**Background**

We fit out patrol vehicles for police and border guards. Crews want to look over a hill or behind a building without leaving the vehicle unguarded. We need a small quadcopter surveillance drone that rides in the vehicle, is charged there and is launched by one person.

**Goals**

- Day and thermal pictures, steadied, from the horizon to straight down and over at least 300° around.
- A camera unit of up to 350 g.
- 30 minutes in hover.
- Take-off mass 2.5 kg, camera included.
- A radio link over 3 km in open country.
- Ready to fly within two minutes of leaving its box, without tools.

**Constraints**

- The vehicle's box is 550 x 350 x 250 mm inside.
- The vehicle's charger gives 25.2 V and 4 A through four sprung contacts in a row, 16 and 24 mm to each side of its middle.
- It lands at 0.5 m/s, sometimes drifting. Take 40 N upward on one foot, and 2.5 N m of ground drag at a leg's root.
- A motor withstands a 50 N sideways push, as when the drone is carried carelessly.
- The camera clears 80 mm of stubble after landing.
- Dry weather, strong sun, air up to 45 °C.
- 200 a year. Making cost is at most 6,000 dollars each, camera electronics included. Tools must pay for themselves within three years.
- The maker is a small aircraft and instrument firm. It has sheet-metal, machining, printing and electronics shops, and regular suppliers for castings, mouldings, composites, springs, heat treatment and coatings.

The designer's answer:

### Half an hour against 2.5 kg

Endurance sets the propellers and the battery, and the battery sets the mass.

The charger's 25.2 V means six lithium cells in series. Twelve 21700 cells, two in parallel, hold 12 x 3.6 V x 4.0 Ah = 173 Wh and weigh 12 x 68 = 816 g. The aircraft then comes to about 2.8 kg, so each rotor lifts 2.8 x 9.81 / 4 = 6.9 N in hover.

| Option | Hover power | Time to empty | Verdict |
|---|---|---|---|
| 381 mm propellers, 12 cells, 2.8 kg | 290 W | 36 min | chosen |
| The same with 6 cells, 2.4 kg | about 230 W | 22 min | too short |
| 254 mm propellers, 12 cells, held to 2.5 kg | about 360 W | 29 min | too short |

I propose the extra mass, because a short flight defeats the purpose.

### Fitting the box

With fixed arms, the motors alone would span 513 x 506 mm against the box's 550 x 350. With fixed legs the aircraft stands 277 mm high, against 250. So arms, blades and legs all fold.

The arms swing level, alongside the hull. The front ones turn 120° and the rear ones 100°, so that the rear arms lie outside the front ones. Folded, the drone takes about 490 x 280 x 220 mm, blades included. The front legs' hinges are skewed by 10°, so that they pass outside the rear legs.

### Where the loads run

A load-bearing plastic hull would need fewer pieces, but printed nylon is far less stiff than aluminium. I use two 1.5 mm plates of 7075, 17.5 mm apart, tied by the four arm forks and six standoffs. Arms, legs and camera load these plates directly. The battery's tunnel is glued into the lower shell, which is screwed to the lower plate through eight posts; the rest of the hull is a skin. The lower plate also spreads the heat of the four speed controllers. Carbon plates would be lighter, but they would need separate heat spreaders.

### An arm hinge with wires through it

Full thrust puts 13.9 N x 0.18 m = 2.5 N m on a hinge. The 50 N push puts 9 N m on its lock.

A single through pin is simpler, but it would stand in the way of the three motor leads. Two 4 mm stub pins, one from above and one from below, leave the middle free. The socket's ears are 9.9 mm apart between centres, so thrust loads each bush with 2,500 / 9.9 = 250 N, or about 20 MPa.

The lock pin sits 11 mm from the pivot and takes 9,000 / 11 = 820 N, shared by two ears. At its 4 mm waist that gives 410 / 12.4 = 33 MPa in shear. Bending governs: 410 N x 3.8 mm gives about 250 MPa, so the bronze must be hard-drawn. Pressing the upper knob by 3.3 mm brings the waist into the ears' keyholes and frees the arm. A dowel stops it at both ends.

### Rotors

At 5,100 rpm a propeller lifts 13.9 N and takes 0.30 N m. A bought 4008 outrunner of 380 rpm/V gives 0.025 N m/A: 0.38 N m at 16 A and 0.48 at 20 A, less the idle current. That suffices without gears, and four rotors lift twice the weight.

In hover, at 3,600 rpm, each takes 0.15 N m, so the shafts need 4 x 0.15 x 377 = 226 W. Motor losses and electronics bring it to about 290 W.

Each blade turns on a shoulder screw held in the hub's bar and cap. A squeezed O-ring keeps a folded blade in place. Red and black hubs tell the two hands apart.

### Legs that drag can't fold

Seen from above, a leg meets the ground 123 mm from its hinge, so 40 N gives 4.9 N m there. A shoulder on the bracket takes the part that pushes the leg further open. Drag can push the other way, so friction alone won't do. A sprung pin drops behind a square tooth, 7.5 mm from the hinge, and takes 2,500 / 7.5 = 333 N.

The 4 mm carbon rod is highly stressed in a landing: 25 N across it at 99 mm gives about 400 MPa, and drag the same way adds 2,500 / 194 = 13 N, which makes about 600 MPa.

### A steady camera

The camera hangs under the nose. Pan covers 340°, and tilt runs from 20° up to 90° down. Direct gimbal motors have no backlash. Tilt needs about 0.002 N m and has 0.008. A lug stops each axis before its leads are twisted off.

On standoffs as short as the frame's, keel and battery would block the thermal camera's level view beyond about 125° to each side. The lens's upper edge lies 8.5 mm over the tilt axis and has to pass under the keel, which reaches down to 121.7 mm. So the axis may lie at 121.7 - 8.5 = 113.2 mm at most. Four standoffs of 39.5 mm put it at 109.5 mm. Hung so low, the camera rocks further on its dampers, so its rocking frequency is to be worked out and its steadiness tested.

Four silicone dampers of 1.7 N/mm carry the unit of about 0.18 kg at √(6,800 / 0.18) / 2π = 31 Hz, well under the rotors' 60 Hz in hover.

### Battery and wiring

A pack loaded from above would need a large opening in both frame plates. This one slides into a tunnel from the tail, onto a floating XT60 plug, and a thumb catch holds it. Its charging contacts face aft.

All four drives at their limit draw 4 x 14 = 56 A, and about 57 A with the electronics. The cells give 70 A, the plug is rated for 60 A and the fuse for 80 A. Motor leads run inside fork, hinge and tube. Both antennas hang below the hull, clear of the metal plates.

### Materials and processes at 200 a year

The cost aim decides the housings. I estimate the cover at 53 dollars moulded and 63 printed, tools included, and the lower shell at 55 and 51. So only the cover and the blades get moulds.

| Pieces | Material | Process | What it asks of the shape |
|---|---|---|---|
| Top cover | ASA | injection moulding | 1° draft; notch sides lean 3° |
| Blades | PA6-GF30 | injection moulding | edges 0.8 mm; gate on a sunk flat |
| Shell, keel, bay, battery and camera housings | PA12 | nylon powder printing | walls about 1.5 mm, room for scatter |
| Frame plates | 7075 | laser cutting | flat, all holes through |
| Forks, sockets, leg parts | 7075 | milling | inside corners with radii |
| Motor mounts, hub bars | 6061 | milling | the same |
| Pivot and leg pins | 420 stainless | turning, hardening, grinding | plain journals |
| Bushes, lock pins | phosphor bronze | turning | bushes bonded, not pressed |
| Isolator plate | phenolic laminate | routing | flat |
| Arm tubes, leg rods | carbon fibre | bought, cut | bonded ends |

A moulded cover and a printed shell may differ by 0.8 mm over their length, so the cover's screws have 0.9 mm of room.

### Assembly and service

1. Bond the arms, and build legs, camera and battery on the bench.
2. Fit forks, controllers and power board to the lower plate, and screw it into the shell.
3. Hang the camera, then fit legs and arms. Plug in the motors while the frame lies open.
4. Add the upper plate with flight board, radio and receiver, then the cover, antennas, propellers and battery.

Four screws from below free the cover. Two screws free a propeller.

### Check against the brief

| Target | Verdict |
|---|---|
| Mass 2.5 kg | missed: about 2.8 kg, and 2.8 - 0.18 + 0.35 = 3.0 kg with a 350 g camera; can you accept that for the longer flight? |
| 30 min hover | calculated 36 min to empty, to be tested; about 33 min with a 350 g camera, so hardly any reserve; if it falls short, it needs cells of more than 4.0 Ah |
| 350 g camera | within the rotors' lift: 4 x 13.9 = 56 N against 3.0 x 9.81 = 29 N; steadiness to be tested |
| View | angles met: pan covers 340°, and the thermal lens looks level under keel and battery with 3.7 mm to spare. On each side a front leg hides about 7°, and an antenna and the rear leg behind it another 7°, which leaves 340 - 4 x 7 = 312° against 300°. Towards the rear, the hull still hides part of what lies above the horizon; straight down is free. Steadiness to be tested |
| Link of 3 km | not shown; the link budget is to be worked out, then tested |
| Ready in two minutes | no tools needed; time to be tested |
| Box | met: about 490 x 280 x 220 mm in 550 x 350 x 250 mm |
| Charger | met: contacts at 16 and 24 mm, six cells in series; the blocking diode keeps the pack slightly under 25.2 V |
| Landing, 50 N push | to be tested, the leg rods first, at about 600 MPa with drag; if one cracks, they must be thicker |
| Camera clearance 80 mm | met: the camera reaches 27.3 mm below its axis, so 109.5 - 27.3 = 82 mm; the antenna tips hang lower, at 69 mm |
| 45 °C and sun | ASA cover and through-flow of air; temperatures of cells, motors and speed controllers to be calculated and tested |
| Cost, payback of tools | not shown: the whole must be costed against 6,000 dollars, and the moulds' payback against three years; printed housings, one frame fork for all corners and bought motors serve it |

Weak spots, all still open:

- I estimate the arms' natural frequencies at 41 to 72 Hz, which includes hover speed, so the rotors must be well balanced. A nicked blade undoes that and could crack an arm and drop the drone on someone. So the flight board's program has to watch its accelerometer from 40 to 85 Hz, which takes in the arms' frequencies and full rotor speed. Above a set limit it must refuse take-off, and in the air land. Before release, a test with a nicked blade must settle the limit, with the board on its gel isolators, and show that the board acts before an arm cracks. Otherwise stiffer tubes must lift the arms' frequencies clear of hover speed.
- A latched arm has about 0.4° of play, and a hinge over 0.5° gets another lock pin.
- The battery plug has only 5% in hand at full power. If it overheats there in air of 45 °C, a larger one must replace it.
- In flight, only the fuse can open the battery's circuit, so that protection electronics can't stop the motors in the air. Below 80 A only the speed controllers' limits guard plug and cells, so these limits must be proved.

design.py (build123d, millimetres) builds the pieces and their assembly, and ends with product, the parts list, where each made piece names the folder of its shop programs. Its other words: bodies: what moves as one, the first standing still; joins: how the copies of a body hold; joints: a tree, each at 0 in the pose drawn; stops: copies that meet at the end of a range; springs: their two ends; cables: drawn only; order: each copy with the way it comes from, and how far; show: about six seconds of the product at work; yearly: how many are made in a year; spec: the ratings, loads, sizes and flows of such a product; drives: what moves each axis; tools: tool points with their payload; balances: it walks, flies, swims or balances. Part 1 of 4:

FILE: design.py
"""Camera quadcopter of the 2.5 kg class with folding arms, blades and legs. The nose points to -y; the feet stand on z = 0."""

import functools
import math

from build123d import *


# Hull
WALL, DRAFT = 1.5, 1
LEAN = math.tan(math.radians(DRAFT))
SHUT_OFF = 3  # the mould's halves shut along the sides of the cover's notches, which lean by this angle
SHUT_LEAN = math.tan(math.radians(SHUT_OFF))
FLOOR_Z, SEAM_Z, ROOF_Z = 160, 171, 228
HULL_X, HULL_Y, WAIST_X = 71, 133, 63  # half sizes
NOSE_X, CORNER_Y = 56, 119  # where the corner facets end
WAIST_Y, HAUNCH_Y = 60, 80
CHIN_Z, BAND = 164, 6  # the seam dips to CHIN_Z at nose and tail; under it the wall leans in by BAND
RIDGE_X, EAVE_X, EAVE_Z, SHOULDER_Z = 26, 60, 213, 203
BROW_Z, BROW_Y, FOREHEAD_Z, CROWN_Y = 192, 125, 214, 105
CREASE_R, INSIDE_R = 3, WALL / 2
SEAM_GAP, LIP = 0.25, 3
INLET_X, INLET_Y, INLET_Z, INLET_W, INLET_L = 28, 119, 213, 22, 11
OUTLET_XS, OUTLET_Y = (-36, -28, -20, 20, 28, 36), 118  # air leaves at the tail
COVER_SCREWS = [(-35, -127.5), (35, -127.5), (-48, 127.5), (48, 127.5)]
COVER_SEAT_Z, COVER_BOSS_Z, BOSS_D, INSERT_D, INSERT_HOLE = 166, 169, 7, 3.5, 5
COVER_HOLE, COVER_WELL_D, WELL_BOSS_D = 3.4, 5.4, 8  # 0.9 of room round shank and head: cover and shell differ by up to 0.8 over their length
KEEL_X, BELLY_X, BELLY_Z, BELLY_RISE = 42, 33, 122.5, 5  # the belly's floor rises to the rear, in degrees
KEEL_LINE = [(-125, FLOOR_Z), (-106, 148), (-72, 141), (-54, BELLY_Z - 0.8)]
WELL_X, WELL_Y, WELL_TOP, WELL_MOUTH = 40, 38.5, 166, 36.5  # the camera's recess
ARCH_Y, ARCH_Z, ARCH_D = -86, 138.5, 29  # ends the keel's cheeks before they run out to nothing
KEEL_PEGS, PEG_D, PEG_HOLE, PEG_SLOT = [(-36.5, -114), (36.5, -114)], 2.5, 2.7, 3.7  # one peg stands in a hole, the other in a slot
DIMPLE_X, DIMPLE_Y, DIMPLE_W, DIMPLE_L, DIMPLE_DEPTH = 49, -116, 16, 14, 4

# Arms: u runs along an arm from its pivot, w across it
PIVOT_X, PIVOT_Y, PIVOT_Z = 96, 115, 192
SWEEP, DIHEDRAL, REACH, FOLD = 40, 13, 180, 120
REAR_PARKED, PARK_PLAY = 100, 0.1  # the rear arms lie outside the folded front ones, and have a notch of their own
FORK_W, FORK_H, FORK_GAP = 18, 21, 14
FORK_FLOOR, FORK_STEP, FORK_END, FORK_SLOT_R, FORK_FLARE = -23.5, -44, -62, 3.5, 0.8
CHEEK = (FORK_H - FORK_GAP) / 2
FORK_SCREWS = [(-48.5, 6.1), (-57.5, -6.1)]
FORK_BORE, FORK_BORE_END = 13, -42  # lightens the fork round the motor leads
PIVOT_D, PIVOT_PLAY, PIVOT_FLATS, PIVOT_HEAD_H = 4, 0.01, 8, 2  # H7/g6; a stub pin from above and one from below leave the hinge's middle to the motor leads
PIVOT_THREAD, PIVOT_PITCH, PIVOT_RELIEF_D, PIVOT_RELIEF = 5, 0.5, 4.3, 1
RUN, GLUE, RETAINER = 0.03, 0.1, 0.02  # on the diameter; retaining compound holds and seals bushes, dowels and bearings, so that nothing is pressed into 7075
LEAD_IN = 0.3
BUSH_D, BUSH_FLANGE_D, BUSH_FLANGE = 6, 8, 0.5
EAR_R, EAR_T, EAR_H, EAR_ROOT = 8.5, 3, 12.9, 9.5
LOCK_U, LOCK_D, LOCK_WAIST, LOCK_TRAVEL, LOCK_TOP = -11, 7, 4, 3.3, -3.6
LOCK_COLLARS = [(-FORK_H / 2, LOCK_TOP), (EAR_H / 2 - EAR_T, LOCK_TOP + EAR_H - EAR_T)]  # one fills the keyhole of each ear
HOOK_U, HOOK_IN, HOOK_R = -20.5, -13.3, 5  # the keyhole's finger
OVERRUN = 0.15  # between finger and stop dowel when locked, so that the lock pin always drops in
STOP_D, STOP_W, STOP_L, STOP_VENT = 2.5, 6.5, 20, 2
STOP_U = -round((EAR_R + STOP_D / 2 - STOP_W * math.cos(math.radians(FOLD))) / math.sin(math.radians(FOLD)), 1)
OPEN_STOP = round(math.degrees(OVERRUN / STOP_U), 1)
KNOB_D, KNOB_H, KNOB_R, KNOB_FLANGE_D, KNOB_FLANGE, KNOB_CUP_D, KNOB_CUP = 9, 10, 2, 12, 2, 6.5, 3.5
SPRING_D, SPRING_WIRE, SPRING_COILS, SPRING_FREE = 6, 0.5, 3, 9
SPRING_L = KNOB_CUP + LOCK_TRAVEL
KINK_U = 16.5  # the tube's axis rises from here
FLARE_D, FLARE_AT, FLARE_L, SLEEVE_D, SLEEVE_L, SLEEVE_FLOOR = 23, 3, 11, 19, 23, 3.5
LEAD_WAY, LEAD_D = 6.8, 2  # for the motor leads
LINER_D, LINER_BORE, FORK_LINER_L, SOCKET_LINER_L, MOTOR_LINER_L = 7, 5, 38.5, 10, 5.5  # silicone tube grips the leads in each way
TUBE_D, TUBE_WALL = 16, 1
CROSS_PIN_D, CROSS_HOLE, CROSS_PIN_L, CROSS_PIN_IN = 2, 2.05, 18, 11  # bonded with the tube, this far from its ends
SEAT_H = 45  # the motor's seat over the pivot
MOUNT_W, MOUNT_T, MOUNT_TIP, MOUNT_HEEL, MOUNT_R = 26, 4.5, 14, -13, 4
MOUNT_MOUTH, MOUNT_FLOOR, MOUNT_SADDLE, MOUNT_WAY_END = -53, -30, -24, -16.5  # along the tube from the motor's axis
MOUNT_WAY_D, MOUNT_LEAD_U, MOUNT_LEAD_DEPTH = TUBE_D - 2 * TUBE_WALL, -18, 11
GUSSET_W, GUSSET_TIP, GUSSET_HEEL = 10, 6.5, 18.5  # under the plate: its width, and its depth at both ends
MOUNT_POCKET, MOUNT_POCKET_W, MOUNT_POCKET_DEPTH = (-12, 4), 8, 9  # for the shaft's end, and for lightness
MOUNT_DROP = SEAT_H - (REACH - KINK_U) * math.tan(math.radians(DIHEDRAL))
TUBE_L = round((REACH - KINK_U) / math.cos(math.radians(DIHEDRAL)) + MOUNT_FLOOR - SLEEVE_FLOOR - 0.05, 1)

# Motors, from the seat up: bought outrunners 4008 of 380 rpm/V
MOTOR_D, MOTOR_PCD = 45, 25  # four M3 on the usual 25 circle
BASE_D, BASE_FOOT_D, BASE_T = 43, 36, 3.5
BASE_COLLAR_D, STATOR_Z, POST_D, POST_H = 15, 6, 12, 15
BASE_VENT_D, BASE_VENT_R = 10, 15
STATOR_D, STATOR_H, SLOTS, POLES = 40, 8, 18, 24
RING_Z, RING_TOP, RING_BORE, MAGNET_BORE, MAGNET_TOP = 4.2, 15.2, 43.4, 40.6, 14
BELL_RIM, BELL_ROOM_D, BELL_TOP, BELL_TOP_D = 16.6, 41.4, 18, 41
BELL_BOSS_D, BELL_H, BELL_VENTS, BELL_VENT_D, BELL_VENT_R = 18, 22, 6, 8, 14.5
SHAFT_D, SHAFT_FOOT, SHAFT_TOP, SHAFT_COLLAR_D, SHAFT_COLLAR = 4, -2.5, 26, 7, 1

# Propellers: each lifts 6.9 N at 3600 rpm and 13.9 N at 5100 rpm, where it takes 0.3 N m and its controller governs it
PROP_D, BLADE_PIVOT = 381, 21
HUB_W, HUB_T, HUB_CAP_T, HUB_GAP, HUB_SCREW_X = 14, 4, 2, 6, 6  # 4 pilot and two M3, 12 apart
HUB_WAIST, HUB_WAIST_L, HUB_WAIST_R = 7, 22, 3  # the block between the blades is set back from the bars' edges
ROOT_R, ROOT_T, ROOT_L, ROOT_PLAY = 7, 3.8, 8, 0.2
GATE_SINK = 0.8  # a flat on the root's back keeps the gate's vestige clear of the hub
SHOULDER_D, SHOULDER_THREAD_L, WASHER_D, WASHER_T = 4, 6, 9, 0.5  # a blade's screw lies with its shoulder in bar and cap
SHOULDER_L = HUB_T + HUB_GAP + HUB_CAP_T
CORD, CORD_GAP = 1.5, HUB_GAP - ROOT_T - 2 * WASHER_T  # an O-ring, squeezed by a fifth, keeps a folded blade in its place
BLADE_L = PROP_D / 2 - BLADE_PIVOT
BLADE_FOLD = round(2 * math.degrees(math.atan((ROOT_R + ROOT_PLAY) / ROOT_R)), 1)
# span, chord, thickness, land at the edges, pitch angle
AEROFOIL = [(ROOT_L, 2 * ROOT_R, ROOT_T, ROOT_T, 0), (17, 17, 3.6, 2.5, 5), (30, 26, 3.4, 1.3, 15), (46, 34, 3, 0.9, 18.5), (66, 37, 2.6, 0.8, 15), (88, 35, 2.3, 0.8, 12.5),
            (110, 31, 2, 0.8, 10.5), (130, 26, 1.7, 0.8, 9), (148, 20, 1.4, 0.8, 8.5), (161, 14, 1.2, 0.8, 8), (BLADE_L, 7, 1, 0.8, 7.5)]
CAMBER = 0.045
ROTOR_ANGLES = [-27, 20, -10, 50]

# Legs: x runs along a leg, y along its pin, and it folds toward z
HIP_X, HIP_Y, HIP_Z, FOOT_X, FOOT_Y = 54, 82, 153, 129, 180
LEG_FOLD, FRONT_SKEW = 90, 10  # the legs fold, and the skew lets the folded front legs pass outside the rear ones
LEG_L, LEG_W, LEG_KNEE_W, LEG_T, LEG_TAPER, LEG_CROTCH = 95, 12, 8, 6, 78, 10.6
LEG_HEAD_T, LEG_HEAD_L, LEG_PLAY = 8, 20, 0.1
LEG_WINDOWS, WINDOW_L, WINDOW_W = (37, 53, 69), 13, 6
ROD_D, ROD_IN = 4, 15
PIN_D, PIN_HEAD_D, PIN_HEAD_H, PIN_TAIL = 4, 7, 1.2, 1.3
CLIP_GROOVE_D, CLIP_T, CLIP_GROOVE = 3.2, 0.6, 0.65  # DIN 6799 3.2
FOOT_D, FOOT_L, FOOT_IN = 7, 19, 13
BRACKET_T, BRACKET_W, BRACKET_L, BRACKET_UP, BRACKET_FOOT, BRACKET_SCREW, BRACKET_BODY = 6, 13, 37, 9, 3, 15, 10.5
HIP_IN, HIP_OUT, HIP_POST, HIP_SLOT, HIP_SLOT_R, HIP_BLANK = 5, 5, 6, 17.5, 3.5, 28  # the mount between a bracket and the frame
HIP_SCREW_Y, HIP_THREAD, HIP_DRILL, BRACKET_THREAD, BRACKET_DRILL = -1, 7.5, 9.5, 5.8, 6.8
# A sprung pin lies across the leg and drops behind the square tooth of the bracket, open and folded; two fingers draw it back. It is greased
TOOTH_R, OPEN_SHOULDER, FOLDED_SHOULDER, CORNER_R = 9, 15, 12.4, 1.6
DETENT_AT, DETENT_TRAVEL, DETENT_PLAY, DETENT_GRIP, DETENT_END = 7.5, 4, 0.05, 2.5, 27.8
DETENT_SPRING_D, DETENT_WIRE, DETENT_COILS, DETENT_FREE = 2.8, 0.4, 24, 23
DETENT_SPRING_L = DETENT_END - DETENT_AT - PIN_D / 2
ANTENNA_X, ANTENNA_Y, ANTENNA_LEAN = 50, 35, 7
SMA_D, SMA_PITCH, SMA_NUT, SMA_L = 6.35, 0.706, 1.7, 9  # SMA, 1/4-36

# Frame
PLATE_T = 1.5
LOWER_TOP, UPPER_Z = PIVOT_Z - FORK_GAP / 2, PIVOT_Z + FORK_H / 2
LOWER_Z, UPPER_TOP = LOWER_TOP - PLATE_T, UPPER_Z + PLATE_T
PLATE_X, PLATE_Y = 59, 123
STANDOFF_D, STANDOFF_L, THREAD_L = 5, UPPER_Z - LOWER_TOP, 8  # standoffs and forks are tapped from both ends
STANDOFFS = [(-35, -118), (35, -118), (-55, 0), (55, 0), (-24, 117), (24, 117)]
POSTS = [(x * 47, y) for x in (-1, 1) for y in (-106, -57, 57, 106)]
POST_HOLE = 3.1  # ISO 273 coarse: the sintered posts stray by up to 0.5 from the plate's holes
POWER_Y, POWER_W, POWER_L, BOARD_T, SPACER_H, SPACER_D = 22, 52, 86, 1.6, 4, 5
POWER_HOLES = [(x * 22, y * 39) for x in (-1, 1) for y in (-1, 1)]
DRIVER_D = 6  # holes in the upper plate over the posts' screws
ESC_X, ESC_YS, ESC_W, ESC_L, ESC_H, PAD_T = 37.5, (-34, 37), 17, 30, 6, 0.5
# plugs on the boards: x, y of the mouth, and the way it faces in degrees (None: up)
POWER_PLUGS = {"battery": (0, -43, -90), "drive 1": (26, -24, 0), "drive 2": (26, -9, 0), "drive 3": (-26, -9, 180), "drive 4": (-26, -24, 180),
               "flight": (0, 38, None), "radio": (12, 38, None), "video": (-12, 38, None)}
FLIGHT_PLUGS = {"drive 1": (29, -5, 0), "drive 2": (29, 5, 0), "drive 3": (-29, 5, 180), "drive 4": (-29, -5, 180), "range": (29, -16, 0),
                "power": (0, 29, 90), "receiver": (-14, 29, 90), "radio": (6, -29, -90), "video": (-6, -29, -90)}
FLIGHT_Y, FLIGHT_W, FLIGHT_PITCH, BOBBIN_D, BOBBIN_H, BOBBIN_THREAD = 18, 58, 30.5, 8, 13, 4  # holes on the usual 30.5 square
BOBBIN_WAIST = 5.5  # of gel: four isolators of 0.25 N/mm carry the board at 36 Hz, and at 20 Hz sideways, under the rotors' 60 Hz
RADIO_Y, RADIO, RADIO_HOLES = -45, (54, 32, 11), (46, 24)
VIDEO_Y, VIDEO, VIDEO_HOLES = -90, (50, 40, 14), (30, 30)
GNSS_Y, GNSS_W, GNSS_H, GNSS_PITCH = 88, 36, 15, 28
RANGER_X, RANGER_Y, RANGER = 49, -22, (11, 24, 9)
VOLTS, DRIVE_AMPS = 21.6, 14  # the most that a speed controller draws

# Camera, from the meeting of its axes
CAMERA_Y, CAMERA_Z = -88, 109.5  # the thermal camera looks level under keel and battery
PAN, TILT = (-170, 170), (-20, 90)
YOKE_R, YOKE_TOP, YOKE_SLOT, YOKE_ROOM_R = 28, 31, 17.5, 10.8
DRUM_R, DRUM_X, DRUM_FACE, DRUM_SPLIT = 26.5, 17, -22.5, 12
BEZEL_D, BEZEL_H, EYE_D, EYE_T, LENS_D, CORE_W, CORE_Y = 26, 1.5, 19, 1, 17, 21, -7
DRUM_GAP, BEZEL_OVERRUN = 0.8, 8  # a relief under the yoke's bridge gives the bezel the drum's gap, for this many degrees past the tilt's upper end
DAY_Z, DAY_Y, DAY_W, DAY_H, DAY_BODY = -17.5, -15, 20, 8, 8
DRUM_SCREWS = [(0, 17.5), (-10, -15), (10, -15)]
CAP_X, CAP_R, CAP_SCREW_Y, CAP_SEAT = 22.5, 16, 13.3, 24
TILT_D, TILT_X, TILT_MID, TILT_END, TILT_SCREW_R = 20, 15.5, 20.5, 24.5, 4
IDLER_D, IDLER_BORE, IDLER_W = 12, 8, 3.5  # MR128
AXLE_BORE, AXLE_COLLAR_D, AXLE_COLLAR_L, AXLE_LINER_BORE = 6.8, 9.4, 2.5, 6
WAY_W, WAY_IN, WAY_DEPTH, WAY_R, GIMBAL_LEAD_D = 7, 18.7, 2.5, 4, 1.8  # risers, axle and hollow shaft pass the leads' JST SH plugs of 5 x 2.8
GYRO_W, GYRO_Z = 10, 4
PAN_STOP_R, TILT_STOP_R, LUG_W, LUG_L, LUG_IN = 25.3, 9, 2, 4, 1.5  # a lug in a groove keeps each axis from twisting its leads off
PAN_D, PAN_MID, PAN_TOP, PAN_BORE, PAN_SCREW_R = 28, 38, 43, 7, 9
FLANGE_R, FLANGE_Z, DECK_Z, TOWER_TOP = 35, 26.5, 32, 45
HANGERS = [(x * 8.5, y * 31) for x in (-1, 1) for y in (-1, 1)]
DAMPERS = [(x * 25, y * 14) for x in (-1, 1) for y in (-1, 1)]
DAMPER_NECK, DAMPER_WALL = 6, 0.7  # hollow balls, soft enough to keep the rotors' shaking from the camera
HANGER_L = 39.5  # of the standoffs between camera base and isolator plate
ISOLATOR_Z = CAMERA_Z + TOWER_TOP + HANGER_L

# Battery, 6S2P in two bricks that lie end to end
CELL_D, CELL_L, CELL_BUTTON_D = 21.7, 70.2, 9  # 21700 at its largest
CELL_PITCH, COLUMN_PITCH, CELL_Z = 21.8, 22.7, 147.7  # the two cells of a column are in parallel; spacers keep the columns apart
TAB_T, TAB_W, TAB_EAR_Z, PAPER_T, PAPER_RING_D = 0.3, 12, 131.5, 0.25, 20.5
SPACER_L, SPACER_W, SPACER_REACH, SPACER_IN = 8, 13, 5.4, 10
PACK_FRONT, PACK_HEEL, PACK_REAR, PACK_TAIL, PACK_X, PACK_TOP = -45, 100, 108, 131, 37, 181.75
LID_T, LID_RIB, SLIDE, PACK_NOSE = 1.2, 6, 0.25, 1
CELL_Y = PACK_FRONT + 4.2
CRADLE_YS, CRADLE_T = (-36, 22, 45, 85), 5
RAIL_X, RAIL_Z, RAIL_H, RAIL_NOSE, RAIL_TIP, BAY_END = 39.5, 167, 4, 8, 1.2, 125
MOUTH_X, MOUTH_TOP, MOUTH_L, MOUTH_FLARE = 42.25, 184.5, 6, 1.5  # with the pack's chamfers, the mouth takes a pack that is 2.5 off
MOUTH_FOOT_X = MOUTH_X + (MOUTH_TOP - CHIN_Z) * SHUT_LEAN  # its sides follow the cover's notch
KEY_L, KEY_H = 4, 4  # lugs on the rails' tails keep out a pack that is turned round
GRIP_W, GRIP_YS, GRIP_DEPTH = 36, (110, 123), 7  # two fingers hook in under the tail while the thumb presses the catch
PLUG_X, PLUG_Z, PLUG_W, PLUG_H, PLUG_PITCH, PLUG_L, SOCKET_L, CUP_L, MAIN_D = 26, 175, 16, 8, 7.2, 12.5, 8, 4.4, 4.4  # XT60, with leads of 12 AWG
PLUG_FLANGE_W, PLUG_FLANGE_T, PLUG_FLOAT, PLUG_BARB = 22, 2, 0.5, 0.6  # the plug floats by more than the rails' play, so that they carry the pack
PLUG_HOOK_T, PLUG_HOOK_W = 1, 1.4
SNOUT_L, DUCT_L, DUCT_W, DUCT_Z = 10, 3.5, 14.6, 129.5
PLUG_Y = PACK_FRONT - SNOUT_L
PLUG_FLANGE_Y = PLUG_Y - 4
CHARGE_XS, CHARGE_Z, CHARGE_WELL_D, CHARGE_WELL = (-24, -16, 16, 24), 175, 6.4, 2
VENT_XS, VENT_Z, VENT = (-8, -4, 0, 4, 8), 171, (1.5, 8)
CATCH_Y, CATCH_W, CATCH_BARB, CATCH_BARB_W, CATCH_BARB_L, CATCH_RAKE = 113, 12, 2.2, 8, 8.5, 18  # the barb's face, and how far it leans, in degrees
CATCH_PIVOT_Y, CATCH_PIVOT_Z, CATCH_PIN_D, CATCH_PIN_L, CATCH_LUG, CATCH_SWING = 127.5, 186.5, 2, 18, 5.5, 12
CATCH_SPRING_Y, CATCH_END, CATCH_TOP = 117, 141, 189.5
FEED_X, FEED_Y, FEED_L, FEED_W, EDGING = 28, -60.5, 20, 13, 1.2  # the slot in the lower plate, which passes the battery lead with its XT60
FUSE_Y, FUSE, PROTECTION_Y, PROTECTION_SIZE = -18, (12.5, 10, 6.7), 112.5, (50, 19)


def rounded(points):
    """A face through (x, y) or (x, y, corner radius)."""
    face = Face(Wire.make_polygon([p[:2] for p in points]))
    for x, y, *radius in points:
        if radius:
            face = face.fillet_2d(radius[0], [face.vertices().sort_by_distance((x, y, 0))[0]])
    return face


def both_sides(half):
    """An outline that is symmetric in x, from its right half."""
    return half + [(-x, *rest) for x, *rest in reversed(half) if x]


def corners(x, y):
    return [(i * x / 2, j * y / 2) for i in (-1, 1) for j in (-1, 1)]


def prism(sketch, plane, start, end, mode=Mode.ADD):
    """Extrudes a face in the plane from start to end along its normal, in the part being built."""
    with BuildSketch(plane.offset(start)) as profile:
        add(sketch)
    extrude(profile.sketch, amount=end - start, mode=mode)


def spin(points, plane=Plane.XZ, mode=Mode.ADD):
    """Revolves an outline (radius, height) about the plane's second axis, in the part being built."""
    with BuildSketch(plane) as profile:
        add(rounded(points))
    revolve(profile.sketch, Axis(plane.origin, plane.y_dir), mode=mode)


def rods(places, d, start, end, plane=Plane.XY, mode=Mode.ADD):
    """Cylinders square to the plane at the places, in the part being built."""
    with BuildSketch(plane.offset(start)) as profile:
        with Locations(*places):
            Circle(d / 2)
    extrude(profile.sketch, amount=end - start, mode=mode)


def holes(places, d, start, end, plane=Plane.XY):
    rods(places, d, start, end, plane, Mode.SUBTRACT)


def lead_in(d, place):
    """Chamfers the mouth of a hole that runs along -z from the place, in the part being built."""
    spin([(0, 0), (d / 2 + LEAD_IN, 0), (d / 2, -LEAD_IN), (0, -LEAD_IN)], Plane(place * Rot(90, 0, 0)), Mode.SUBTRACT)


def sector(r, width, angles, start, end, plane=Plane.XY, mode=Mode.ADD):
    """Part of a ring square to the plane, between two angles, in the part being built."""
    with BuildSketch(Plane(Location(plane) * Rot(0, 0, angles[0]) * Rot(90, 0, 0))) as profile:
        add(oblong(span(width, r), (start, end)))
    revolve(profile.sketch, Axis(plane.origin, plane.z_dir), angles[1] - angles[0], mode=mode)


def block(x, y, z, r=0, plane=Plane.XY, mode=Mode.ADD):
    """A box between the pairs x, y and z, its upright edges rounded by r, in the part being built."""
    prism(oblong(x, y, r), plane, *z, mode)


def drafted(sketch, start, end, draft=DRAFT, mode=Mode.ADD):
    """Extrudes a face from the height start to end, narrowing by the draft, in the part being built."""
    with BuildSketch(Plane.XY.offset(start)) as profile:
        add(sketch)
    extrude(profile.sketch, amount=abs(end - start), dir=(0, 0, end - start), taper=draft, mode=mode)


def oblong(x, y, r=0):
    return rounded([(a, b, r) if r else (a, b) for a, b in ((x[0], y[0]), (x[1], y[0]), (x[1], y[1]), (x[0], y[1]))])


def discs(places, d):
    return [Face(Wire.make_circle(d / 2, Plane((x, y, 0)))) for x, y in places]


def span(size, middle=0):
    return middle - size / 2, middle + size / 2


CUT, KEEP = Mode.SUBTRACT, Mode.INTERSECT
O = [(0, 0)]
FAR = 200
OVER, TO_X, FROM_X, TO_Y, FROM_Y = Rot(180, 0, 0), Rot(0, 90, 0), Rot(0, -90, 0), Rot(-90, 0, 0), Rot(90, 0, 0)
QUARTERS = [(1, -1), (1, 1), (-1, 1), (-1, -1)]
HANDS = [-i * j for i, j in QUARTERS]  # 1: the arm folds counter-clockwise and its rotor turns clockwise
HEADINGS = [math.degrees(math.atan2(j * math.tan(math.radians(SWEEP)), i)) for i, j in QUARTERS]
ARMS = [Pos(i * PIVOT_X, j * PIVOT_Y, PIVOT_Z) * Rot(0, 0, heading) for (i, j), heading in zip(QUARTERS, HEADINGS)]
TUBE = Pos(KINK_U, 0, 0) * Rot(0, 90 - DIHEDRAL, 0)  # in the arm: z along the tube
MOUNT_TUBE = Pos(0, 0, -MOUNT_DROP) * Rot(0, 90 - DIHEDRAL, 0)  # the same in the motor mount
SEATS = [arm * Pos(REACH, 0, SEAT_H) for arm in ARMS]
ROTORS = [Pos(seat.position) * Rot(0, 0, angle) for seat, angle in zip(SEATS, ROTOR_ANGLES)]
BLADE_Z = BELL_H + HUB_T + WASHER_T + ROOT_T / 2
CAMERA = Pos(0, CAMERA_Y, CAMERA_Z)
LEG_WAY = Vector(FOOT_X - HIP_X, FOOT_Y - HIP_Y, FOOT_D / 2 - HIP_Z)
FOOT_AT = LEG_WAY.length + FOOT_D / 2 - FOOT_L
ROD_L = round(FOOT_AT + FOOT_IN - LEG_L + ROD_IN - 0.05, 1)
BRACKET_LEAN = math.degrees(math.asin(LEG_WAY.Y / LEG_WAY.length))  # the rear brackets lie level
BRACKET_BASE = Rot(0, 90 - BRACKET_LEAN, 0) * Pos(0, 0, -BRACKET_UP)  # in the leg: z points away from the hull
BRACKET_HOLES = [(-BRACKET_SCREW, 0), (BRACKET_SCREW, 0)]


def leg_place(i, j):
    along = Vector(i * LEG_WAY.X, j * LEG_WAY.Y, LEG_WAY.Z).normalized()
    toward = Vector(0, -j, 0) + along * (j * along.Y)
    return Location(Plane((i * HIP_X, j * HIP_Y, HIP_Z), x_dir=along, z_dir=toward)) * Rot(i * FRONT_SKEW * (j < 0), 0, 0)


def hip_place(leg):
    """Under the lower plate, above the leg's bracket: x along the bracket, y outboard."""
    seat = Plane(leg * BRACKET_BASE)
    along = Vector(seat.x_dir.X, seat.x_dir.Y) * -math.copysign(1, seat.x_dir.Y * seat.origin.X)
    return Location(Plane((seat.origin.X, seat.origin.Y, LOWER_Z), x_dir=along, z_dir=(0, 0, 1)))


LEGS = [leg_place(i, j) for i, j in QUARTERS]
HIPS = [hip_place(leg) for leg in LEGS]
HIP_SEATS = [hip.inverse() * leg * BRACKET_BASE for hip, leg in zip(HIPS, LEGS)]  # the bracket's base in its mount
HIP_SCREWS = [(i * (BRACKET_L - HIP_POST) / 2, HIP_SCREW_Y) for i in (-1, 1)]


# ---------------------------------------------------------------- hull

def facets(triples, inside, inset):
    """The convex solid round the point inside, bounded by planes through triples of points, each moved in by inset."""
    with BuildPart() as part:
        with Locations((0, 0, SEAM_Z)):
            Box(2 * FAR, 2 * FAR, FAR)
        for a, b, c in ([Vector(p) for p in triple] for triple in triples):
            out = (b - a).cross(c - a).normalized()
            out = out if out.dot(a - Vector(inside)) > 0 else -out
            split(bisect_by=Plane(a - out * inset, z_dir=out), keep=Keep.BOTTOM)
    return part.part


@functools.cache
def hull(inset=0, banded=True):
    """The faceted body, or the room that lies inset inside it; without the band, its upright faces run on to the floor and its creases follow the outer ones."""
    lengthwise = lambda p, q: ((p[0], 0, p[1]), (p[0], 1, p[1]), (q[0], 0, q[1]))
    crosswise = lambda p, q: ((0, *p), (1, *p), (0, *q))
    flip = lambda triples, signs: [[(i * x, j * y, z) for x, y, z in triple] for triple in triples for i, j in signs]
    side = [(HULL_X - BAND, FLOOR_Z), (HULL_X, SEAM_Z), (HULL_X - LEAN * (SHOULDER_Z - SEAM_Z), SHOULDER_Z), (EAVE_X, EAVE_Z), (RIDGE_X, ROOF_Z)]
    end = [(HULL_Y - BAND, FLOOR_Z), (HULL_Y, CHIN_Z), (HULL_Y - LEAN * (BROW_Z - CHIN_Z), BROW_Z), (BROW_Y, FOREHEAD_Z), (CROWN_Y, ROOF_Z)]
    brow = (NOSE_X - LEAN * (BROW_Z - CHIN_Z) / 2, *end[2])
    corner = [((NOSE_X, HULL_Y, CHIN_Z), (HULL_X, CORNER_Y, SEAM_Z), (NOSE_X - 2, HULL_Y - BAND, FLOOR_Z)),
              ((NOSE_X, HULL_Y, CHIN_Z), (HULL_X, CORNER_Y, SEAM_Z), brow),
              (brow, (side[2][0], CORNER_Y, SHOULDER_Z), (NOSE_X - 8, BROW_Y, FOREHEAD_Z))]
    steps = [BAND, -LEAN * (SEAM_Z - FLOOR_Z)]  # of the waist, under and above the seam
    if not banded:
        side, end, corner, steps = side[1:], end[1:], corner[1:], steps[1:]
    bounds = [crosswise((0, z), (1, z)) for z in (FLOOR_Z, ROOF_Z)] + flip(map(lengthwise, side, side[1:]), [(1, 1), (-1, 1)])
    bounds += flip(map(crosswise, end, end[1:]), [(1, 1), (1, -1)]) + flip(corner, QUARTERS)
    with BuildPart() as part:
        add(facets(bounds, (0, 0, PIVOT_Z), inset))
        for i in (1, -1):
            for step in steps:
                low = (WAIST_X - step, WAIST_Y + step * math.tan(math.atan2(HULL_X - WAIST_X, HAUNCH_Y - WAIST_Y) / 2), FLOOR_Z)
                waist = flip([((WAIST_X, 0, SEAM_Z), (WAIST_X, WAIST_Y, SEAM_Z), low)], [(i, 1)])
                waist += flip([((HULL_X, HAUNCH_Y, SEAM_Z), (WAIST_X, WAIST_Y, SEAM_Z), low)], [(i, 1), (i, -1)])
                add(facets(waist, (i * 2 * HULL_X, 0, SEAM_Z), -inset), mode=CUT)
        if not (inset and banded):
            fillet(part.edges(), CREASE_R - inset)
    return part.part


def under_seam(rise):
    """All that lies under the seam, raised by rise."""
    slope = (SEAM_Z - CHIN_Z) / (HULL_Y - CORNER_Y)
    with BuildPart() as part:
        prism(rounded(both_sides([(HULL_Y + 2, 0), (HULL_Y + 2, CHIN_Z - 2 * slope + rise), (CORNER_Y, SEAM_Z + rise)])), Plane.YZ, -FAR, FAR)
    return part.part


def belly_z(y):
    return BELLY_Z + (y - PACK_FRONT) * math.tan(math.radians(BELLY_RISE))


def belly(inset=0):
    """The sloping trough that keel and battery are cut from."""
    lean = (KEEL_X - BELLY_X) / (FLOOR_Z - BELLY_Z)
    half = [(BELLY_X - inset * 0.8, inset, 2.5 - inset / 2), (BELLY_X - inset + lean * 70, 70)]
    with BuildPart() as part:
        prism(rounded(both_sides(half)), Plane((0, PACK_FRONT, BELLY_Z), x_dir=(1, 0, 0), z_dir=Vector(0, -1, 0).rotate(Axis.X, BELLY_RISE)), -FAR, FAR / 2)
    return part.part


def keel(inset=0):
    with BuildPart() as part:
        line = [(y + inset / 2, z + inset * 1.2) for y, z in KEEL_LINE]
        back = PACK_FRONT - SLIDE - inset
        prism(rounded([*line, (back, line[-1][1]), (back, line[0][1])]), Plane.YZ, -FAR, FAR)
        add(belly(inset), mode=KEEP)
    return part.part


def bay_section(grow):
    """Across the battery's upper part with its rails, grown on all sides."""
    return rounded(both_sides([(PACK_X + grow, FLOOR_Z - 1), (PACK_X + grow, RAIL_Z - grow), (RAIL_X + grow, RAIL_Z - grow), (RAIL_X + grow, RAIL_Z + RAIL_H + grow),
                               (PACK_X + grow, RAIL_Z + RAIL_H + grow), (PACK_X + grow, PACK_TOP + grow)]))


def duct(grow=0):
    """On the battery's front: its two leads rise in it to the socket."""
    with BuildPart() as part:
        block(span(DUCT_W + 2 * grow, PLUG_X), (PACK_FRONT - DUCT_L - grow, PACK_FRONT + 2), (DUCT_Z - grow, PLUG_Z + PLUG_H / 2))
    return part.part


def plug_room(grow, start, end, mode=CUT):
    """A box round the XT60's section, between two places along y, in the part being built."""
    block(span(PLUG_W + 2 * grow, PLUG_X), (start, end), span(PLUG_H + 2 * grow, PLUG_Z), mode=mode)


def oval(x, y, half_x, half_y, top, depth, flare):
    """An elliptic plug that widens by the draft from its top down (flare 1), or narrows (-1)."""
    with BuildPart() as part:
        for z, grow in ((top, 0), (top - depth, flare * depth * LEAN)):
            with BuildSketch(Plane.XY.offset(z)):
                with Locations((x, y)):
                    Ellipse(half_x + grow, half_y + grow)
        loft()
    return part.part


def well(grow=0):
    return oval(0, CAMERA_Y, WELL_X + grow, WELL_Y + grow, WELL_TOP + grow, 60, 1)


def scoops(grow=0):
    return [oval(i * INLET_X, -INLET_Y, INLET_W / 2 + grow, INLET_L / 2 + grow, ROOF_Z, ROOF_Z - INLET_Z + grow, -1) for i in (1, -1)]


def gate_shape(half, top):
    """An opening that widens downward by the shut-off angle, seen square on."""
    return rounded(both_sides([(half + 60 * SHUT_LEAN, top - 60), (half, top)]))


def cover_notches():
    """For the forks, the battery bay and its catch."""
    with BuildPart() as part:
        for arm in ARMS:
            prism(gate_shape(FORK_W / 2 + SLIDE, FORK_H / 2 + SLIDE), Plane(arm * Location(Plane.YZ)), FORK_STEP - 4, FAR / 2)
        for half, top in ((MOUTH_X + SLIDE, MOUTH_TOP + SLIDE), (CATCH_W / 2 + 1, CATCH_TOP + 1)):
            prism(gate_shape(half, top), Plane.XZ, -FAR, -CORNER_Y)
    return part.part


def make_top_cover():
    with BuildPart() as part:
        add(hull())
        with BuildPart(mode=CUT) as room:
            add(hull(WALL, False))
            columns = [oblong(span(BOSS_D, x), span(2 * BOSS_D, y + math.copysign(BOSS_D / 2, y)), 3) for x, y in COVER_SCREWS]  # cored, for the inserts
            drafted(columns, COVER_BOSS_Z, ROOF_Z, -DRAFT, CUT)
            fillet(room.edges(Select.NEW), INSIDE_R)
            with BuildPart(mode=KEEP) as round_scoops:
                add(hull(WALL, False))
                add(scoops(WALL), mode=CUT)
                fillet(round_scoops.edges(Select.NEW), INSIDE_R)
        with BuildPart(mode=CUT):
            rods(COVER_SCREWS, INSERT_D, COVER_BOSS_Z, COVER_BOSS_Z + INSERT_HOLE)
            drafted(discs(COVER_SCREWS, INSERT_D), COVER_BOSS_Z + INSERT_HOLE, FOREHEAD_Z, 0.6 * DRAFT)
            add(hull(WALL), mode=KEEP)
        add([under_seam(SEAM_GAP), cover_notches(), *scoops()], mode=CUT)
        with BuildSketch(Plane.XY.offset(INLET_Z - 2 * WALL)):
            with Locations((-INLET_X, 1 - INLET_Y), (INLET_X, 1 - INLET_Y)):
                SlotOverall(INLET_W - 8, 3)
            with Locations(*[(x, OUTLET_Y) for x in OUTLET_XS]):
                SlotOverall(10, 3, rotation=90)
        extrude(amount=20, mode=CUT)
    return part.part


def shell_room():
    """The lower shell's inside: the hull's room, within the lip's face, which opens upward."""
    quarter = [(WAIST_X, WAIST_Y), (HULL_X, HAUNCH_Y), (HULL_X, CORNER_Y), (NOSE_X, HULL_Y)]
    with BuildPart() as part:
        for rise in (-20, 20):
            with BuildSketch(Plane.XY.offset(SEAM_Z + rise)):
                add(rounded(both_sides([(x, -y) for x, y in reversed(quarter)] + quarter)))
                offset(amount=rise * LEAN - 2 * WALL, kind=Kind.INTERSECTION)
        loft(ruled=True)
        add(hull(WALL), mode=KEEP)
    return part.part


def hip_windows(start, end):
    """Room for the legs' mounts and brackets."""
    with BuildPart() as part:
        for hip in HIPS:
            block(span(BRACKET_L + 6 * SLIDE), (-HIP_IN - 3 * SLIDE, BRACKET_W / 2 + 4 * SLIDE), (start - LOWER_Z, end - LOWER_Z), 1, Plane(hip))
    return part.part


def shell_recesses():
    """What is sunk into the lower shell from below."""
    with BuildPart() as part:
        add(well())
        drafted([oblong(span(DIMPLE_W, i * DIMPLE_X), span(DIMPLE_L, DIMPLE_Y), 1.5) for i in (1, -1)], FLOOR_Z - 1, FLOOR_Z + DIMPLE_DEPTH)
        rods(COVER_SCREWS, COVER_WELL_D, FLOOR_Z - 1, COVER_SEAT_Z)
    return part.part


def make_lower_shell():
    with BuildPart() as part:
        add(under_seam(0))
        for arm in ARMS:  # tongues that close the cover's notches under the forks
            prism(gate_shape(FORK_W / 2 + FORK_H * SHUT_LEAN, -FORK_H / 2 - SLIDE), Plane(arm * Location(Plane.YZ)), FORK_STEP - 3, 0)
        with BuildPart():  # the lip that centres the cover
            add(hull(WALL + SLIDE, False) & under_seam(LIP))
            for x, y in COVER_SCREWS:
                block(span(BOSS_D + 2, x), span(14, y), (COVER_BOSS_Z, FAR), mode=CUT)
        add(hull(), mode=KEEP)
        with BuildPart(mode=CUT):
            add(shell_room())
            add(well(WALL), mode=CUT)
            drafted(discs(COVER_SCREWS, WELL_BOSS_D), COVER_BOSS_Z, FLOOR_Z, -DRAFT, CUT)
            drafted([oblong(span(DIMPLE_W + 2 * WALL, i * DIMPLE_X), span(DIMPLE_L + 2 * WALL, DIMPLE_Y), 3) for i in (1, -1)], FLOOR_Z, FLOOR_Z + DIMPLE_DEPTH + WALL, mode=CUT)
            block(span(RANGER[0] + 3, RANGER_X), span(RANGER[1] + 3, RANGER_Y), (FLOOR_Z, FLOOR_Z + 4), mode=CUT)
        rods(POSTS, BOSS_D - 0.5, FLOOR_Z + 1, LOWER_Z)
        add([shell_recesses(), hip_windows(FLOOR_Z - 1, FLOOR_Z + BAND), duct(SLIDE)], mode=CUT)
        holes([(0, CAMERA_Y)], 2 * WELL_MOUTH, WELL_TOP - 1, WELL_TOP + WALL + 0.5)
        block(span(2 * (PACK_X + SLIDE + WALL) + GLUE), (PACK_FRONT - SLIDE - WALL - GLUE / 2, FAR), (FLOOR_Z - 1, SEAM_Z), mode=CUT)
        block(span(2 * MOUTH_FOOT_X + GLUE), (BAY_END - GLUE / 2, FAR), (FLOOR_Z - 1, SEAM_Z), mode=CUT)
        holes(COVER_SCREWS, COVER_HOLE, FLOOR_Z, COVER_BOSS_Z + 1)
        holes(POSTS, INSERT_D, LOWER_Z - INSERT_HOLE, LOWER_Z)
        with BuildSketch(Plane.XY.offset(FLOOR_Z - 1)):
            with Locations(KEEL_PEGS[0]):
                Circle(PEG_HOLE / 2)
            with Locations(KEEL_PEGS[1]):
                SlotOverall(PEG_SLOT, PEG_HOLE)
        extrude(amount=WALL + 2, mode=CUT)
        holes([(-ANTENNA_X, ANTENNA_Y), (ANTENNA_X, ANTENNA_Y)], SMA_D + 0.25, FLOOR_Z - 1, FLOOR_Z + WALL + 1)
        block(span(RANGER[0] + 0.2, RANGER_X), span(RANGER[1] + 0.2, RANGER_Y), (FLOOR_Z + WALL, FLOOR_Z + 7), mode=CUT)
        block(span(RANGER[0] - 3, RANGER_X), span(RANGER[1] - 4, RANGER_Y), (FLOOR_Z - 1, FLOOR_Z + 7), 3, mode=CUT)
    return part.part


def make_keel():
    """The fairing round the camera, in front of the battery."""
    with BuildPart() as part:
        add(keel())
        with BuildPart(mode=CUT):
            add(keel(WALL) - well(WALL) - duct(SLIDE + WALL))
            split(bisect_by=Plane.XZ.offset(-CAMERA_Y), keep=Keep.BOTTOM)
        add([well(), hip_windows(BELLY_Z, SEAM_Z), duct(SLIDE)], mode=CUT)
        holes([(ARCH_Y, ARCH_Z)], ARCH_D, *span(FAR), Plane.YZ)
        rods(KEEL_PEGS, PEG_D, FLOOR_Z - 1, FLOOR_Z + WALL)
    return part.part


def make_battery_bay():
    """The tunnel that the battery slides in, with its flared mouth, the cradle of its plug and the lugs of its catch"""
    wall, lugs = RAIL_X + SLIDE + WALL, CATCH_W + 2 * SLIDE
    cradle, reach = (PLUG_Y - PLUG_L - PLUG_FLOAT - WALL, PACK_FRONT - 1), PLUG_FLANGE_W / 2 + PLUG_FLOAT
    bed, rim = span(PLUG_H + 2 * PLUG_FLOAT, PLUG_Z)
    with BuildPart() as part:
        prism(bay_section(SLIDE + WALL), Plane.XZ, -BAY_END, -PACK_FRONT + SLIDE + WALL)
        block(span(2 * wall), (PACK_FRONT, CORNER_Y), (FLOOR_Z + WALL, RAIL_Z))  # rests on the floor
        prism(rounded(both_sides([(MOUTH_FOOT_X, FLOOR_Z), (MOUTH_FOOT_X, CHIN_Z), (MOUTH_X, MOUTH_TOP)])), Plane.XZ, -HULL_Y - 1, -BAY_END)
        add(hull(0.1), mode=KEEP)
        block(span(2 * (reach + PLUG_HOOK_T), PLUG_X), cradle, (WELL_TOP + WALL + SLIDE, rim))
        block(span(CATCH_PIN_L), span(CATCH_LUG, CATCH_PIVOT_Y), (LOWER_Z - 0.5, CATCH_PIVOT_Z + CATCH_LUG / 2))
        prism(bay_section(SLIDE), Plane.XZ, -FAR, -PACK_FRONT + SLIDE, CUT)
        with BuildPart(mode=CUT):
            for y, grow in ((HULL_Y - MOUTH_L, SLIDE), (HULL_Y, SLIDE + MOUTH_FLARE)):
                with BuildSketch(Plane.XZ.offset(-y)):
                    add(bay_section(grow))
            loft(ruled=True)
        block(span(2 * (RAIL_X + SLIDE)), (PACK_TAIL - KEY_L - SLIDE, FAR), (RAIL_Z, RAIL_Z + RAIL_H + KEY_H + SLIDE), mode=CUT)
        add(duct(SLIDE), mode=CUT)
        plug_room(WALL + 2 * SLIDE, PLUG_Y - SLIDE, PACK_FRONT + 1)
        block(span(PLUG_W + 2 * PLUG_FLOAT, PLUG_X), (cradle[0] + WALL, PACK_FRONT), (bed, LOWER_Z), mode=CUT)
        block(span(2 * (reach + PLUG_HOOK_T), PLUG_X), span(PLUG_FLANGE_T + SLIDE, PLUG_FLANGE_Y), (bed, LOWER_Z), mode=CUT)
        hook = [(reach, bed), (reach, rim), (PLUG_FLANGE_W / 2 - PLUG_BARB, rim), (reach, rim + 2 * PLUG_HOOK_T), (reach + PLUG_HOOK_T, rim + 2 * PLUG_HOOK_T), (reach + PLUG_HOOK_T, bed)]
        for i in (1, -1):  # two hooks snap over the plug's flange
            prism(rounded([(PLUG_X + i * x, z) for x, z in hook]), Plane.XZ, *span(PLUG_HOOK_W, -PLUG_FLANGE_Y))
        block(span(lugs), (CATCH_PIVOT_Y - CATCH_LUG, FAR), (PACK_TOP, FAR), mode=CUT)
        block(span(CATCH_BARB_W + 1), (CATCH_Y - 2.5, FAR), (PACK_TOP, FAR), mode=CUT)
        holes([(CATCH_PIVOT_Y, CATCH_PIVOT_Z)], CATCH_PIN_D + GLUE, *span(CATCH_PIN_L), Plane.YZ)
        holes(BOARD_SCREWS + STANDOFFS[-2:], 5.5, PACK_TOP, LOWER_Z + 1)  # for screw heads under the plate
    return part.part


# ---------------------------------------------------------------- frame

def on_arms(points):
    return [tuple((arm * Pos(*p)).position)[:2] for arm in ARMS for p in points]


def at_camera(points):
    return [(x, CAMERA_Y + y) for x, y in points]


def shifted(points, y):
    return [(a, b + y) for a, b in points]


def plate_outline(notched):
    """Both frame plates' edge; the lower one is notched round the forks' steps."""
    near, far = (tuple((ARMS[1] * Pos(FORK_STEP - 0.3, w)).position)[:2] for w in (-FORK_W / 2 - 1, FORK_W / 2 + 3))
    haunch = [(*near, 2), (*far, 2)] if notched else [(HULL_X - 4, HAUNCH_Y + 2, 4), (HULL_X - 4, HAUNCH_Y + 12, 4)]
    quarter = [(PLATE_X, WAIST_Y + 4, 4), *haunch, (NOSE_X - 2, PLATE_Y - 14, 3), (NOSE_X - 16, PLATE_Y, 3)]
    right = [(x, -y, r) for x, y, r in reversed(quarter)] + quarter
    tail = [(CATCH_W / 2 + 4, PLATE_Y, 1), (CATCH_W / 2 + 4, CATCH_Y - 4, 3)] if notched else []
    return rounded(both_sides(right + tail))


def windows(middle, sides):
    """Openings (x, x, y, y), and those that lie on both sides."""
    return [oblong(box[:2], box[2:], 3) for box in middle + sides + [(-b, -a, *ys) for a, b, *ys in sides]]


def feed_slot(grow=0, x=0, y=0):
    return oblong(span(FEED_L + 2 * grow, x), span(FEED_W + 2 * grow, y), 3 + grow)


BOARD_SCREWS = shifted(POWER_HOLES, POWER_Y)
BOBBINS = shifted(corners(FLIGHT_PITCH, FLIGHT_PITCH), FLIGHT_Y)
MODULE_SCREWS = shifted(corners(*RADIO_HOLES), RADIO_Y) + shifted(corners(*VIDEO_HOLES), VIDEO_Y) + shifted(corners(GNSS_PITCH, GNSS_PITCH), GNSS_Y)
MOUNT_SCREWS = [tuple((hip * Pos(*p)).position)[:2] for hip in HIPS for p in HIP_SCREWS]
LOWER_HOLES = {3.2: on_arms(FORK_SCREWS) + MOUNT_SCREWS, POST_HOLE: POSTS, 2.7: STANDOFFS + BOARD_SCREWS, DAMPER_NECK: at_camera(DAMPERS)}
LOWER_WINDOWS = windows([(-14, 14, -FAR, -114), (-12.5, 12.5, -107, -52), (-28, 28, -46, -21), (-28, 28, -13, 57), (-37, 37, 65, 102), (-37, -19, -68, -52)],
                        [(32, 49, -16, 19), (47, 54, 22, 50), (47, 54, -48, -20), (19, 38, -96, -80)])
UPPER_HOLES = {3.2: on_arms(FORK_SCREWS) + BOBBINS, 2.7: STANDOFFS + MODULE_SCREWS, DRIVER_D: [p for p in POSTS if abs(p[1]) > HAUNCH_Y]}
UPPER_WINDOWS = windows([(-10, 10, -113, -66), (-23, 23, -28, -2), (-11, 11, 7, 29), (-23, 23, 38, 69), (-10, 10, 76, 106)],
                        [(28, 52, -60, -5), (28, 52, 5, 62), (20, 41, -108, -69), (19, 41, 73, 108)])


def frame_plate(outline, bores, openings):
    with BuildPart() as part:
        with BuildSketch():
            add(outline)
            add(openings, mode=CUT)
            for d, places in bores.items():
                with Locations(*places):
                    Circle(d / 2, mode=CUT)
        extrude(amount=PLATE_T)
    return part.part


def make_lower_plate():
    return frame_plate(plate_outline(True), LOWER_HOLES, LOWER_WINDOWS + [feed_slot(0, FEED_X, FEED_Y)])


def make_upper_plate():
    return frame_plate(plate_outline(False), UPPER_HOLES, UPPER_WINDOWS)


def make_isolator_plate():
    (hx, hy), (dx, dy) = HANGERS[-1], DAMPERS[-1]
    quarter = [(dx + 6, dy + 6, 5), (hx + 4, dy + 6, 3), (hx + 4, hy + 4, 3)]
    return frame_plate(rounded(both_sides([(x, -y, r) for x, y, r in reversed(quarter)] + quarter)), {2.7: HANGERS, DAMPER_NECK: DAMPERS, 14: O}, [])


def make_lead_edging():
    """Bought rubber edging, laid round the slot for the battery leads."""
    with BuildPart() as part:
        for grow, z, mode in ((EDGING, (-EDGING, PLATE_T + EDGING), Mode.ADD), (2 * EDGING, (0, PLATE_T), CUT), (0, (0, PLATE_T), Mode.ADD), (-EDGING, span(FAR), CUT)):
            prism(feed_slot(grow), Plane.XY, *z, mode)
    return part.part

def standoff_of(length):
    with BuildPart() as part:
        rods(O, STANDOFF_D, 0, length)
        chamfer(part.edges().filter_by(GeomType.CIRCLE), 0.3)
        holes(O, 2.05, 0, length)
        holes(O, 2.5, 0, THREAD_L)
        holes(O, 2.5, length - THREAD_L, length)
    return part.part


def make_standoff():
    return standoff_of(STANDOFF_L)


def make_camera_standoff():
    return standoff_of(HANGER_L)


def make_board_spacer():
    with BuildPart() as part:
        rods(O, SPACER_D, 0, SPACER_H)
        holes(O, 2.7, 0, SPACER_H)
    return part.part


def make_power_board():
    with BuildPart() as part:
        block(span(POWER_W), span(POWER_L), (0, BOARD_T), 3)
        holes(POWER_HOLES, 2.7, 0, BOARD_T)
    return part.part


def make_flight_board():
    with BuildPart() as part:
        block(span(FLIGHT_W), span(FLIGHT_W), (0, BOARD_T), 3)
        holes(corners(FLIGHT_PITCH, FLIGHT_PITCH), 3.2, 0, BOARD_T)
    return part.part


# ---------------------------------------------------------------- arms

STOPS = [(STOP_U, -STOP_W), (STOP_U, STOP_W)]


def fork_plan():
    half = FORK_W / 2
    with BuildSketch() as plan:
        add(rounded([(0, -half), (0, half), (FORK_END + half, half, 2), (FORK_END, LINER_D / 2 + 1, 2), (FORK_END, -half, 2)]))
        Circle(half)
    return plan.face()


def fork_slot():
    """From the side, with a flared mouth."""
    tip, half = FORK_W / 2, FORK_GAP / 2
    side = [(half, FORK_FLOOR, FORK_SLOT_R), (half, tip - 2 * FORK_FLARE), (half + 2 * FORK_FLARE, tip + 2 * FORK_FLARE)]
    return rounded([(u, z, *r) for z, u, *r in both_sides(side)])


def make_hinge_fork():
    with BuildPart() as part:
        prism(fork_plan(), Plane.XY, *span(FORK_H))
        prism(fork_slot(), Plane.XZ, *span(FAR), CUT)
        block((-FAR, FORK_STEP), span(FAR), (-FAR, -FORK_GAP / 2), mode=CUT)  # the lower plate lies in this step
        holes(O, PIVOT_THREAD, *span(FAR))
        holes(STOPS, STOP_D + RETAINER, -FAR, STOP_L - FORK_H / 2)  # the dowel goes on the side that the arm folds to
        holes(STOPS, STOP_VENT, 0, FAR)
        holes([(LOCK_U, 0)], LOCK_WAIST, 0, FAR)
        holes([(LOCK_U, 0)], LOCK_D, -FAR, 0)
        holes(FORK_SCREWS, 2.5, *span(FAR))
        holes(FORK_SCREWS, 3, -FAR, THREAD_L - FORK_GAP / 2)
        holes(FORK_SCREWS, 3, FORK_H / 2 - THREAD_L, FAR)
        holes(O, FORK_BORE, FORK_BORE_END, FORK_FLOOR + 5, Plane.YZ)
        holes(O, LEAD_WAY, FORK_END, FORK_BORE_END, Plane.YZ)
        for d, (u, w) in ((LOCK_D, (LOCK_U, 0)), *((STOP_D + RETAINER, place) for place in STOPS)):
            lead_in(d, Pos(u, w, -FORK_H / 2) * OVER)
    return part.part


def ear_plan(hand, parked):
    """The socket's ears: round the pivot, with the finger that forms the keyhole and meets the stop dowel, and the notch that locks the arm at its parked angle."""
    flank = STOP_W - STOP_D / 2 - OVERRUN
    notch, end = (Vector(LOCK_U, 0).rotate(Axis.Z, -angle) for angle in (parked, FOLD))  # the lock pin's places beside the folded arm
    with BuildSketch() as plan:
        add(rounded([(KINK_U, -EAR_R), (HOOK_U, -EAR_R, HOOK_R), (HOOK_U, flank, 0.5), (HOOK_IN, flank, 0.5), (HOOK_IN, 0), (0, 0), (end.X, end.Y), (end.X, EAR_R), (KINK_U, EAR_R)]))
        Circle(EAR_R)
        for place, d in ((notch, LOCK_D + PARK_PLAY), (end, LOCK_WAIST + 1.2)):
            with Locations(place):
                Circle(d / 2, mode=CUT)
    return plan.face() if hand > 0 else mirror(plan.face(), Plane.XZ, mode=Mode.PRIVATE).face()


SLEEVE_PROFILE = [(SLEEVE_D / 2 - 0.5, SLEEVE_L), (SLEEVE_D / 2, SLEEVE_L - 0.5), (SLEEVE_D / 2, FLARE_L), (FLARE_D / 2, FLARE_AT), (FLARE_D / 2, -FLARE_AT)]


def arm_socket(hand, parked):
    tube = Plane(TUBE)
    with BuildPart() as part:
        spin([(0, SLEEVE_L), *SLEEVE_PROFILE, (0, -FLARE_AT)], Plane(TUBE * Rot(90, 0, 0)))
        split(bisect_by=Plane.YZ.offset(KINK_U), keep=Keep.TOP)
        prism(ear_plan(hand, parked), Plane.XY, *span(EAR_H))
        block((-FAR, EAR_ROOT), span(FAR), span(EAR_H - 2 * EAR_T), mode=CUT)
        holes(O, BUSH_D, *span(FAR))
        for side in (Pos(0, 0, 0), OVER):
            lead_in(BUSH_D, side * Pos(0, 0, EAR_H / 2))
        holes([(LOCK_U, 0)], LOCK_D, *span(FAR))
        holes(O, TUBE_D + GLUE, SLEEVE_FLOOR, FAR, tube)
        lead_in(TUBE_D + GLUE, TUBE * Pos(0, 0, SLEEVE_L))
        holes(O, LEAD_WAY, 0, KINK_U + SLEEVE_FLOOR + 2, Plane.YZ)
        holes(O, CROSS_HOLE, *span(FAR), Plane(TUBE * Pos(0, 0, SLEEVE_FLOOR + CROSS_PIN_IN) * Rot(0, 90, 0)))
    return part.part


def make_arm_socket_ccw():
    """For the front arm that folds counter-clockwise."""
    return arm_socket(1, FOLD)


def make_arm_socket_cw():
    return arm_socket(-1, FOLD)


def make_rear_socket_ccw():
    return arm_socket(1, REAR_PARKED)


def make_rear_socket_cw():
    return arm_socket(-1, REAR_PARKED)


BUSH_PROFILE = [((BUSH_D - RETAINER) / 2 + out, z) for out, z in ((-0.2, -EAR_T), (0, LEAD_IN - EAR_T), (0, 0))] + [(BUSH_FLANGE_D / 2, 0), (BUSH_FLANGE_D / 2, BUSH_FLANGE)]


def make_hinge_bush():
    with BuildPart() as part:
        spin([(PIVOT_D / 2, -EAR_T), *BUSH_PROFILE, (PIVOT_D / 2, BUSH_FLANGE)])
        lead_in(PIVOT_D, Pos(0, 0, BUSH_FLANGE))
    return part.part


PIVOT_THREAD_L, PIVOT_L = CHEEK - 0.1, (FORK_H - EAR_H) / 2 + EAR_T - 0.1  # under the head


def pivot_profile(d):
    """From the tip of a journal of this diameter to the head."""
    r, thread = d / 2, PIVOT_THREAD / 2
    return [(r - LEAD_IN, -PIVOT_L), (r, LEAD_IN - PIVOT_L), (r, -PIVOT_THREAD_L), (thread - LEAD_IN, -PIVOT_THREAD_L), (thread, LEAD_IN - PIVOT_THREAD_L), (thread, 0)]


def make_pivot_pin():
    with BuildPart() as part:
        spin([(0, -PIVOT_L), *pivot_profile(PIVOT_D - PIVOT_PLAY), (0, 0)])
        spin([(PIVOT_RELIEF_D / 2, 0), (PIVOT_THREAD, 0), (PIVOT_THREAD, -PIVOT_RELIEF), (PIVOT_RELIEF_D / 2, -PIVOT_RELIEF)], mode=CUT)
        with BuildSketch():
            RegularPolygon(PIVOT_FLATS / 2, 6, major_radius=False)
        extrude(amount=PIVOT_HEAD_H)
    return part.part


LOCK_LOW, LOCK_HIGH = -FORK_H / 2 - KNOB_CUP, FORK_H / 2 + SPRING_L  # the shoulders that the knobs bear on
LOCK_THREAD, RELIEF_D, RELIEF_L = KNOB_H - KNOB_CUP, 2.3, 1


def make_lock_pin():
    waist, collar = (LOCK_WAIST - RUN) / 2, (LOCK_D - RUN) / 2
    end = lambda z, way: [(RELIEF_D / 2, z), (RELIEF_D / 2, z + way * RELIEF_L), (1.5, z + way * RELIEF_L), (1.5, z + way * (LOCK_THREAD - 0.35)), (1.15, z + way * LOCK_THREAD), (0, z + way * LOCK_THREAD)]
    with BuildPart() as part:
        spin([*end(LOCK_LOW, -1)[::-1], (waist, LOCK_LOW), (waist, LOCK_HIGH), *end(LOCK_HIGH, 1)])
        for low, top in LOCK_COLLARS:
            spin([(0, low), (collar, low), (collar, top - LEAD_IN), (collar - LEAD_IN, top), (0, top)])
    return part.part


def make_latch_knob():
    with BuildPart() as part:
        spin([(0, 0), (KNOB_FLANGE_D / 2, 0), (KNOB_FLANGE_D / 2, KNOB_FLANGE), (KNOB_D / 2, KNOB_FLANGE), (KNOB_D / 2, KNOB_H, KNOB_R), (0, KNOB_H)])
        holes(O, KNOB_CUP_D, 0, KNOB_CUP)
        holes(O, 3, 0, KNOB_H)
    return part.part


def coil(d, wire, length):
    with BuildPart() as part:
        rods(O, d, 0, length)
        holes(O, d - 2 * wire, 0, length)
    return part.part


def make_latch_spring():
    return coil(SPRING_D, SPRING_WIRE, SPRING_L)


def make_arm_tube():
    with BuildPart() as part:
        rods(O, TUBE_D, 0, TUBE_L)
        holes(O, TUBE_D - 2 * TUBE_WALL, 0, TUBE_L)
        holes([(0, CROSS_PIN_IN), (0, TUBE_L - CROSS_PIN_IN)], CROSS_HOLE, *span(FAR), Plane.YZ)
    return part.part


MOTOR_SCREWS = [(MOTOR_PCD / 2 * math.cos(a), MOTOR_PCD / 2 * math.sin(a)) for a in map(math.radians, range(45, 360, 90))]
MOUNT_PIN = (REACH - KINK_U) / -math.cos(math.radians(DIHEDRAL)) + SLEEVE_FLOOR + TUBE_L - CROSS_PIN_IN
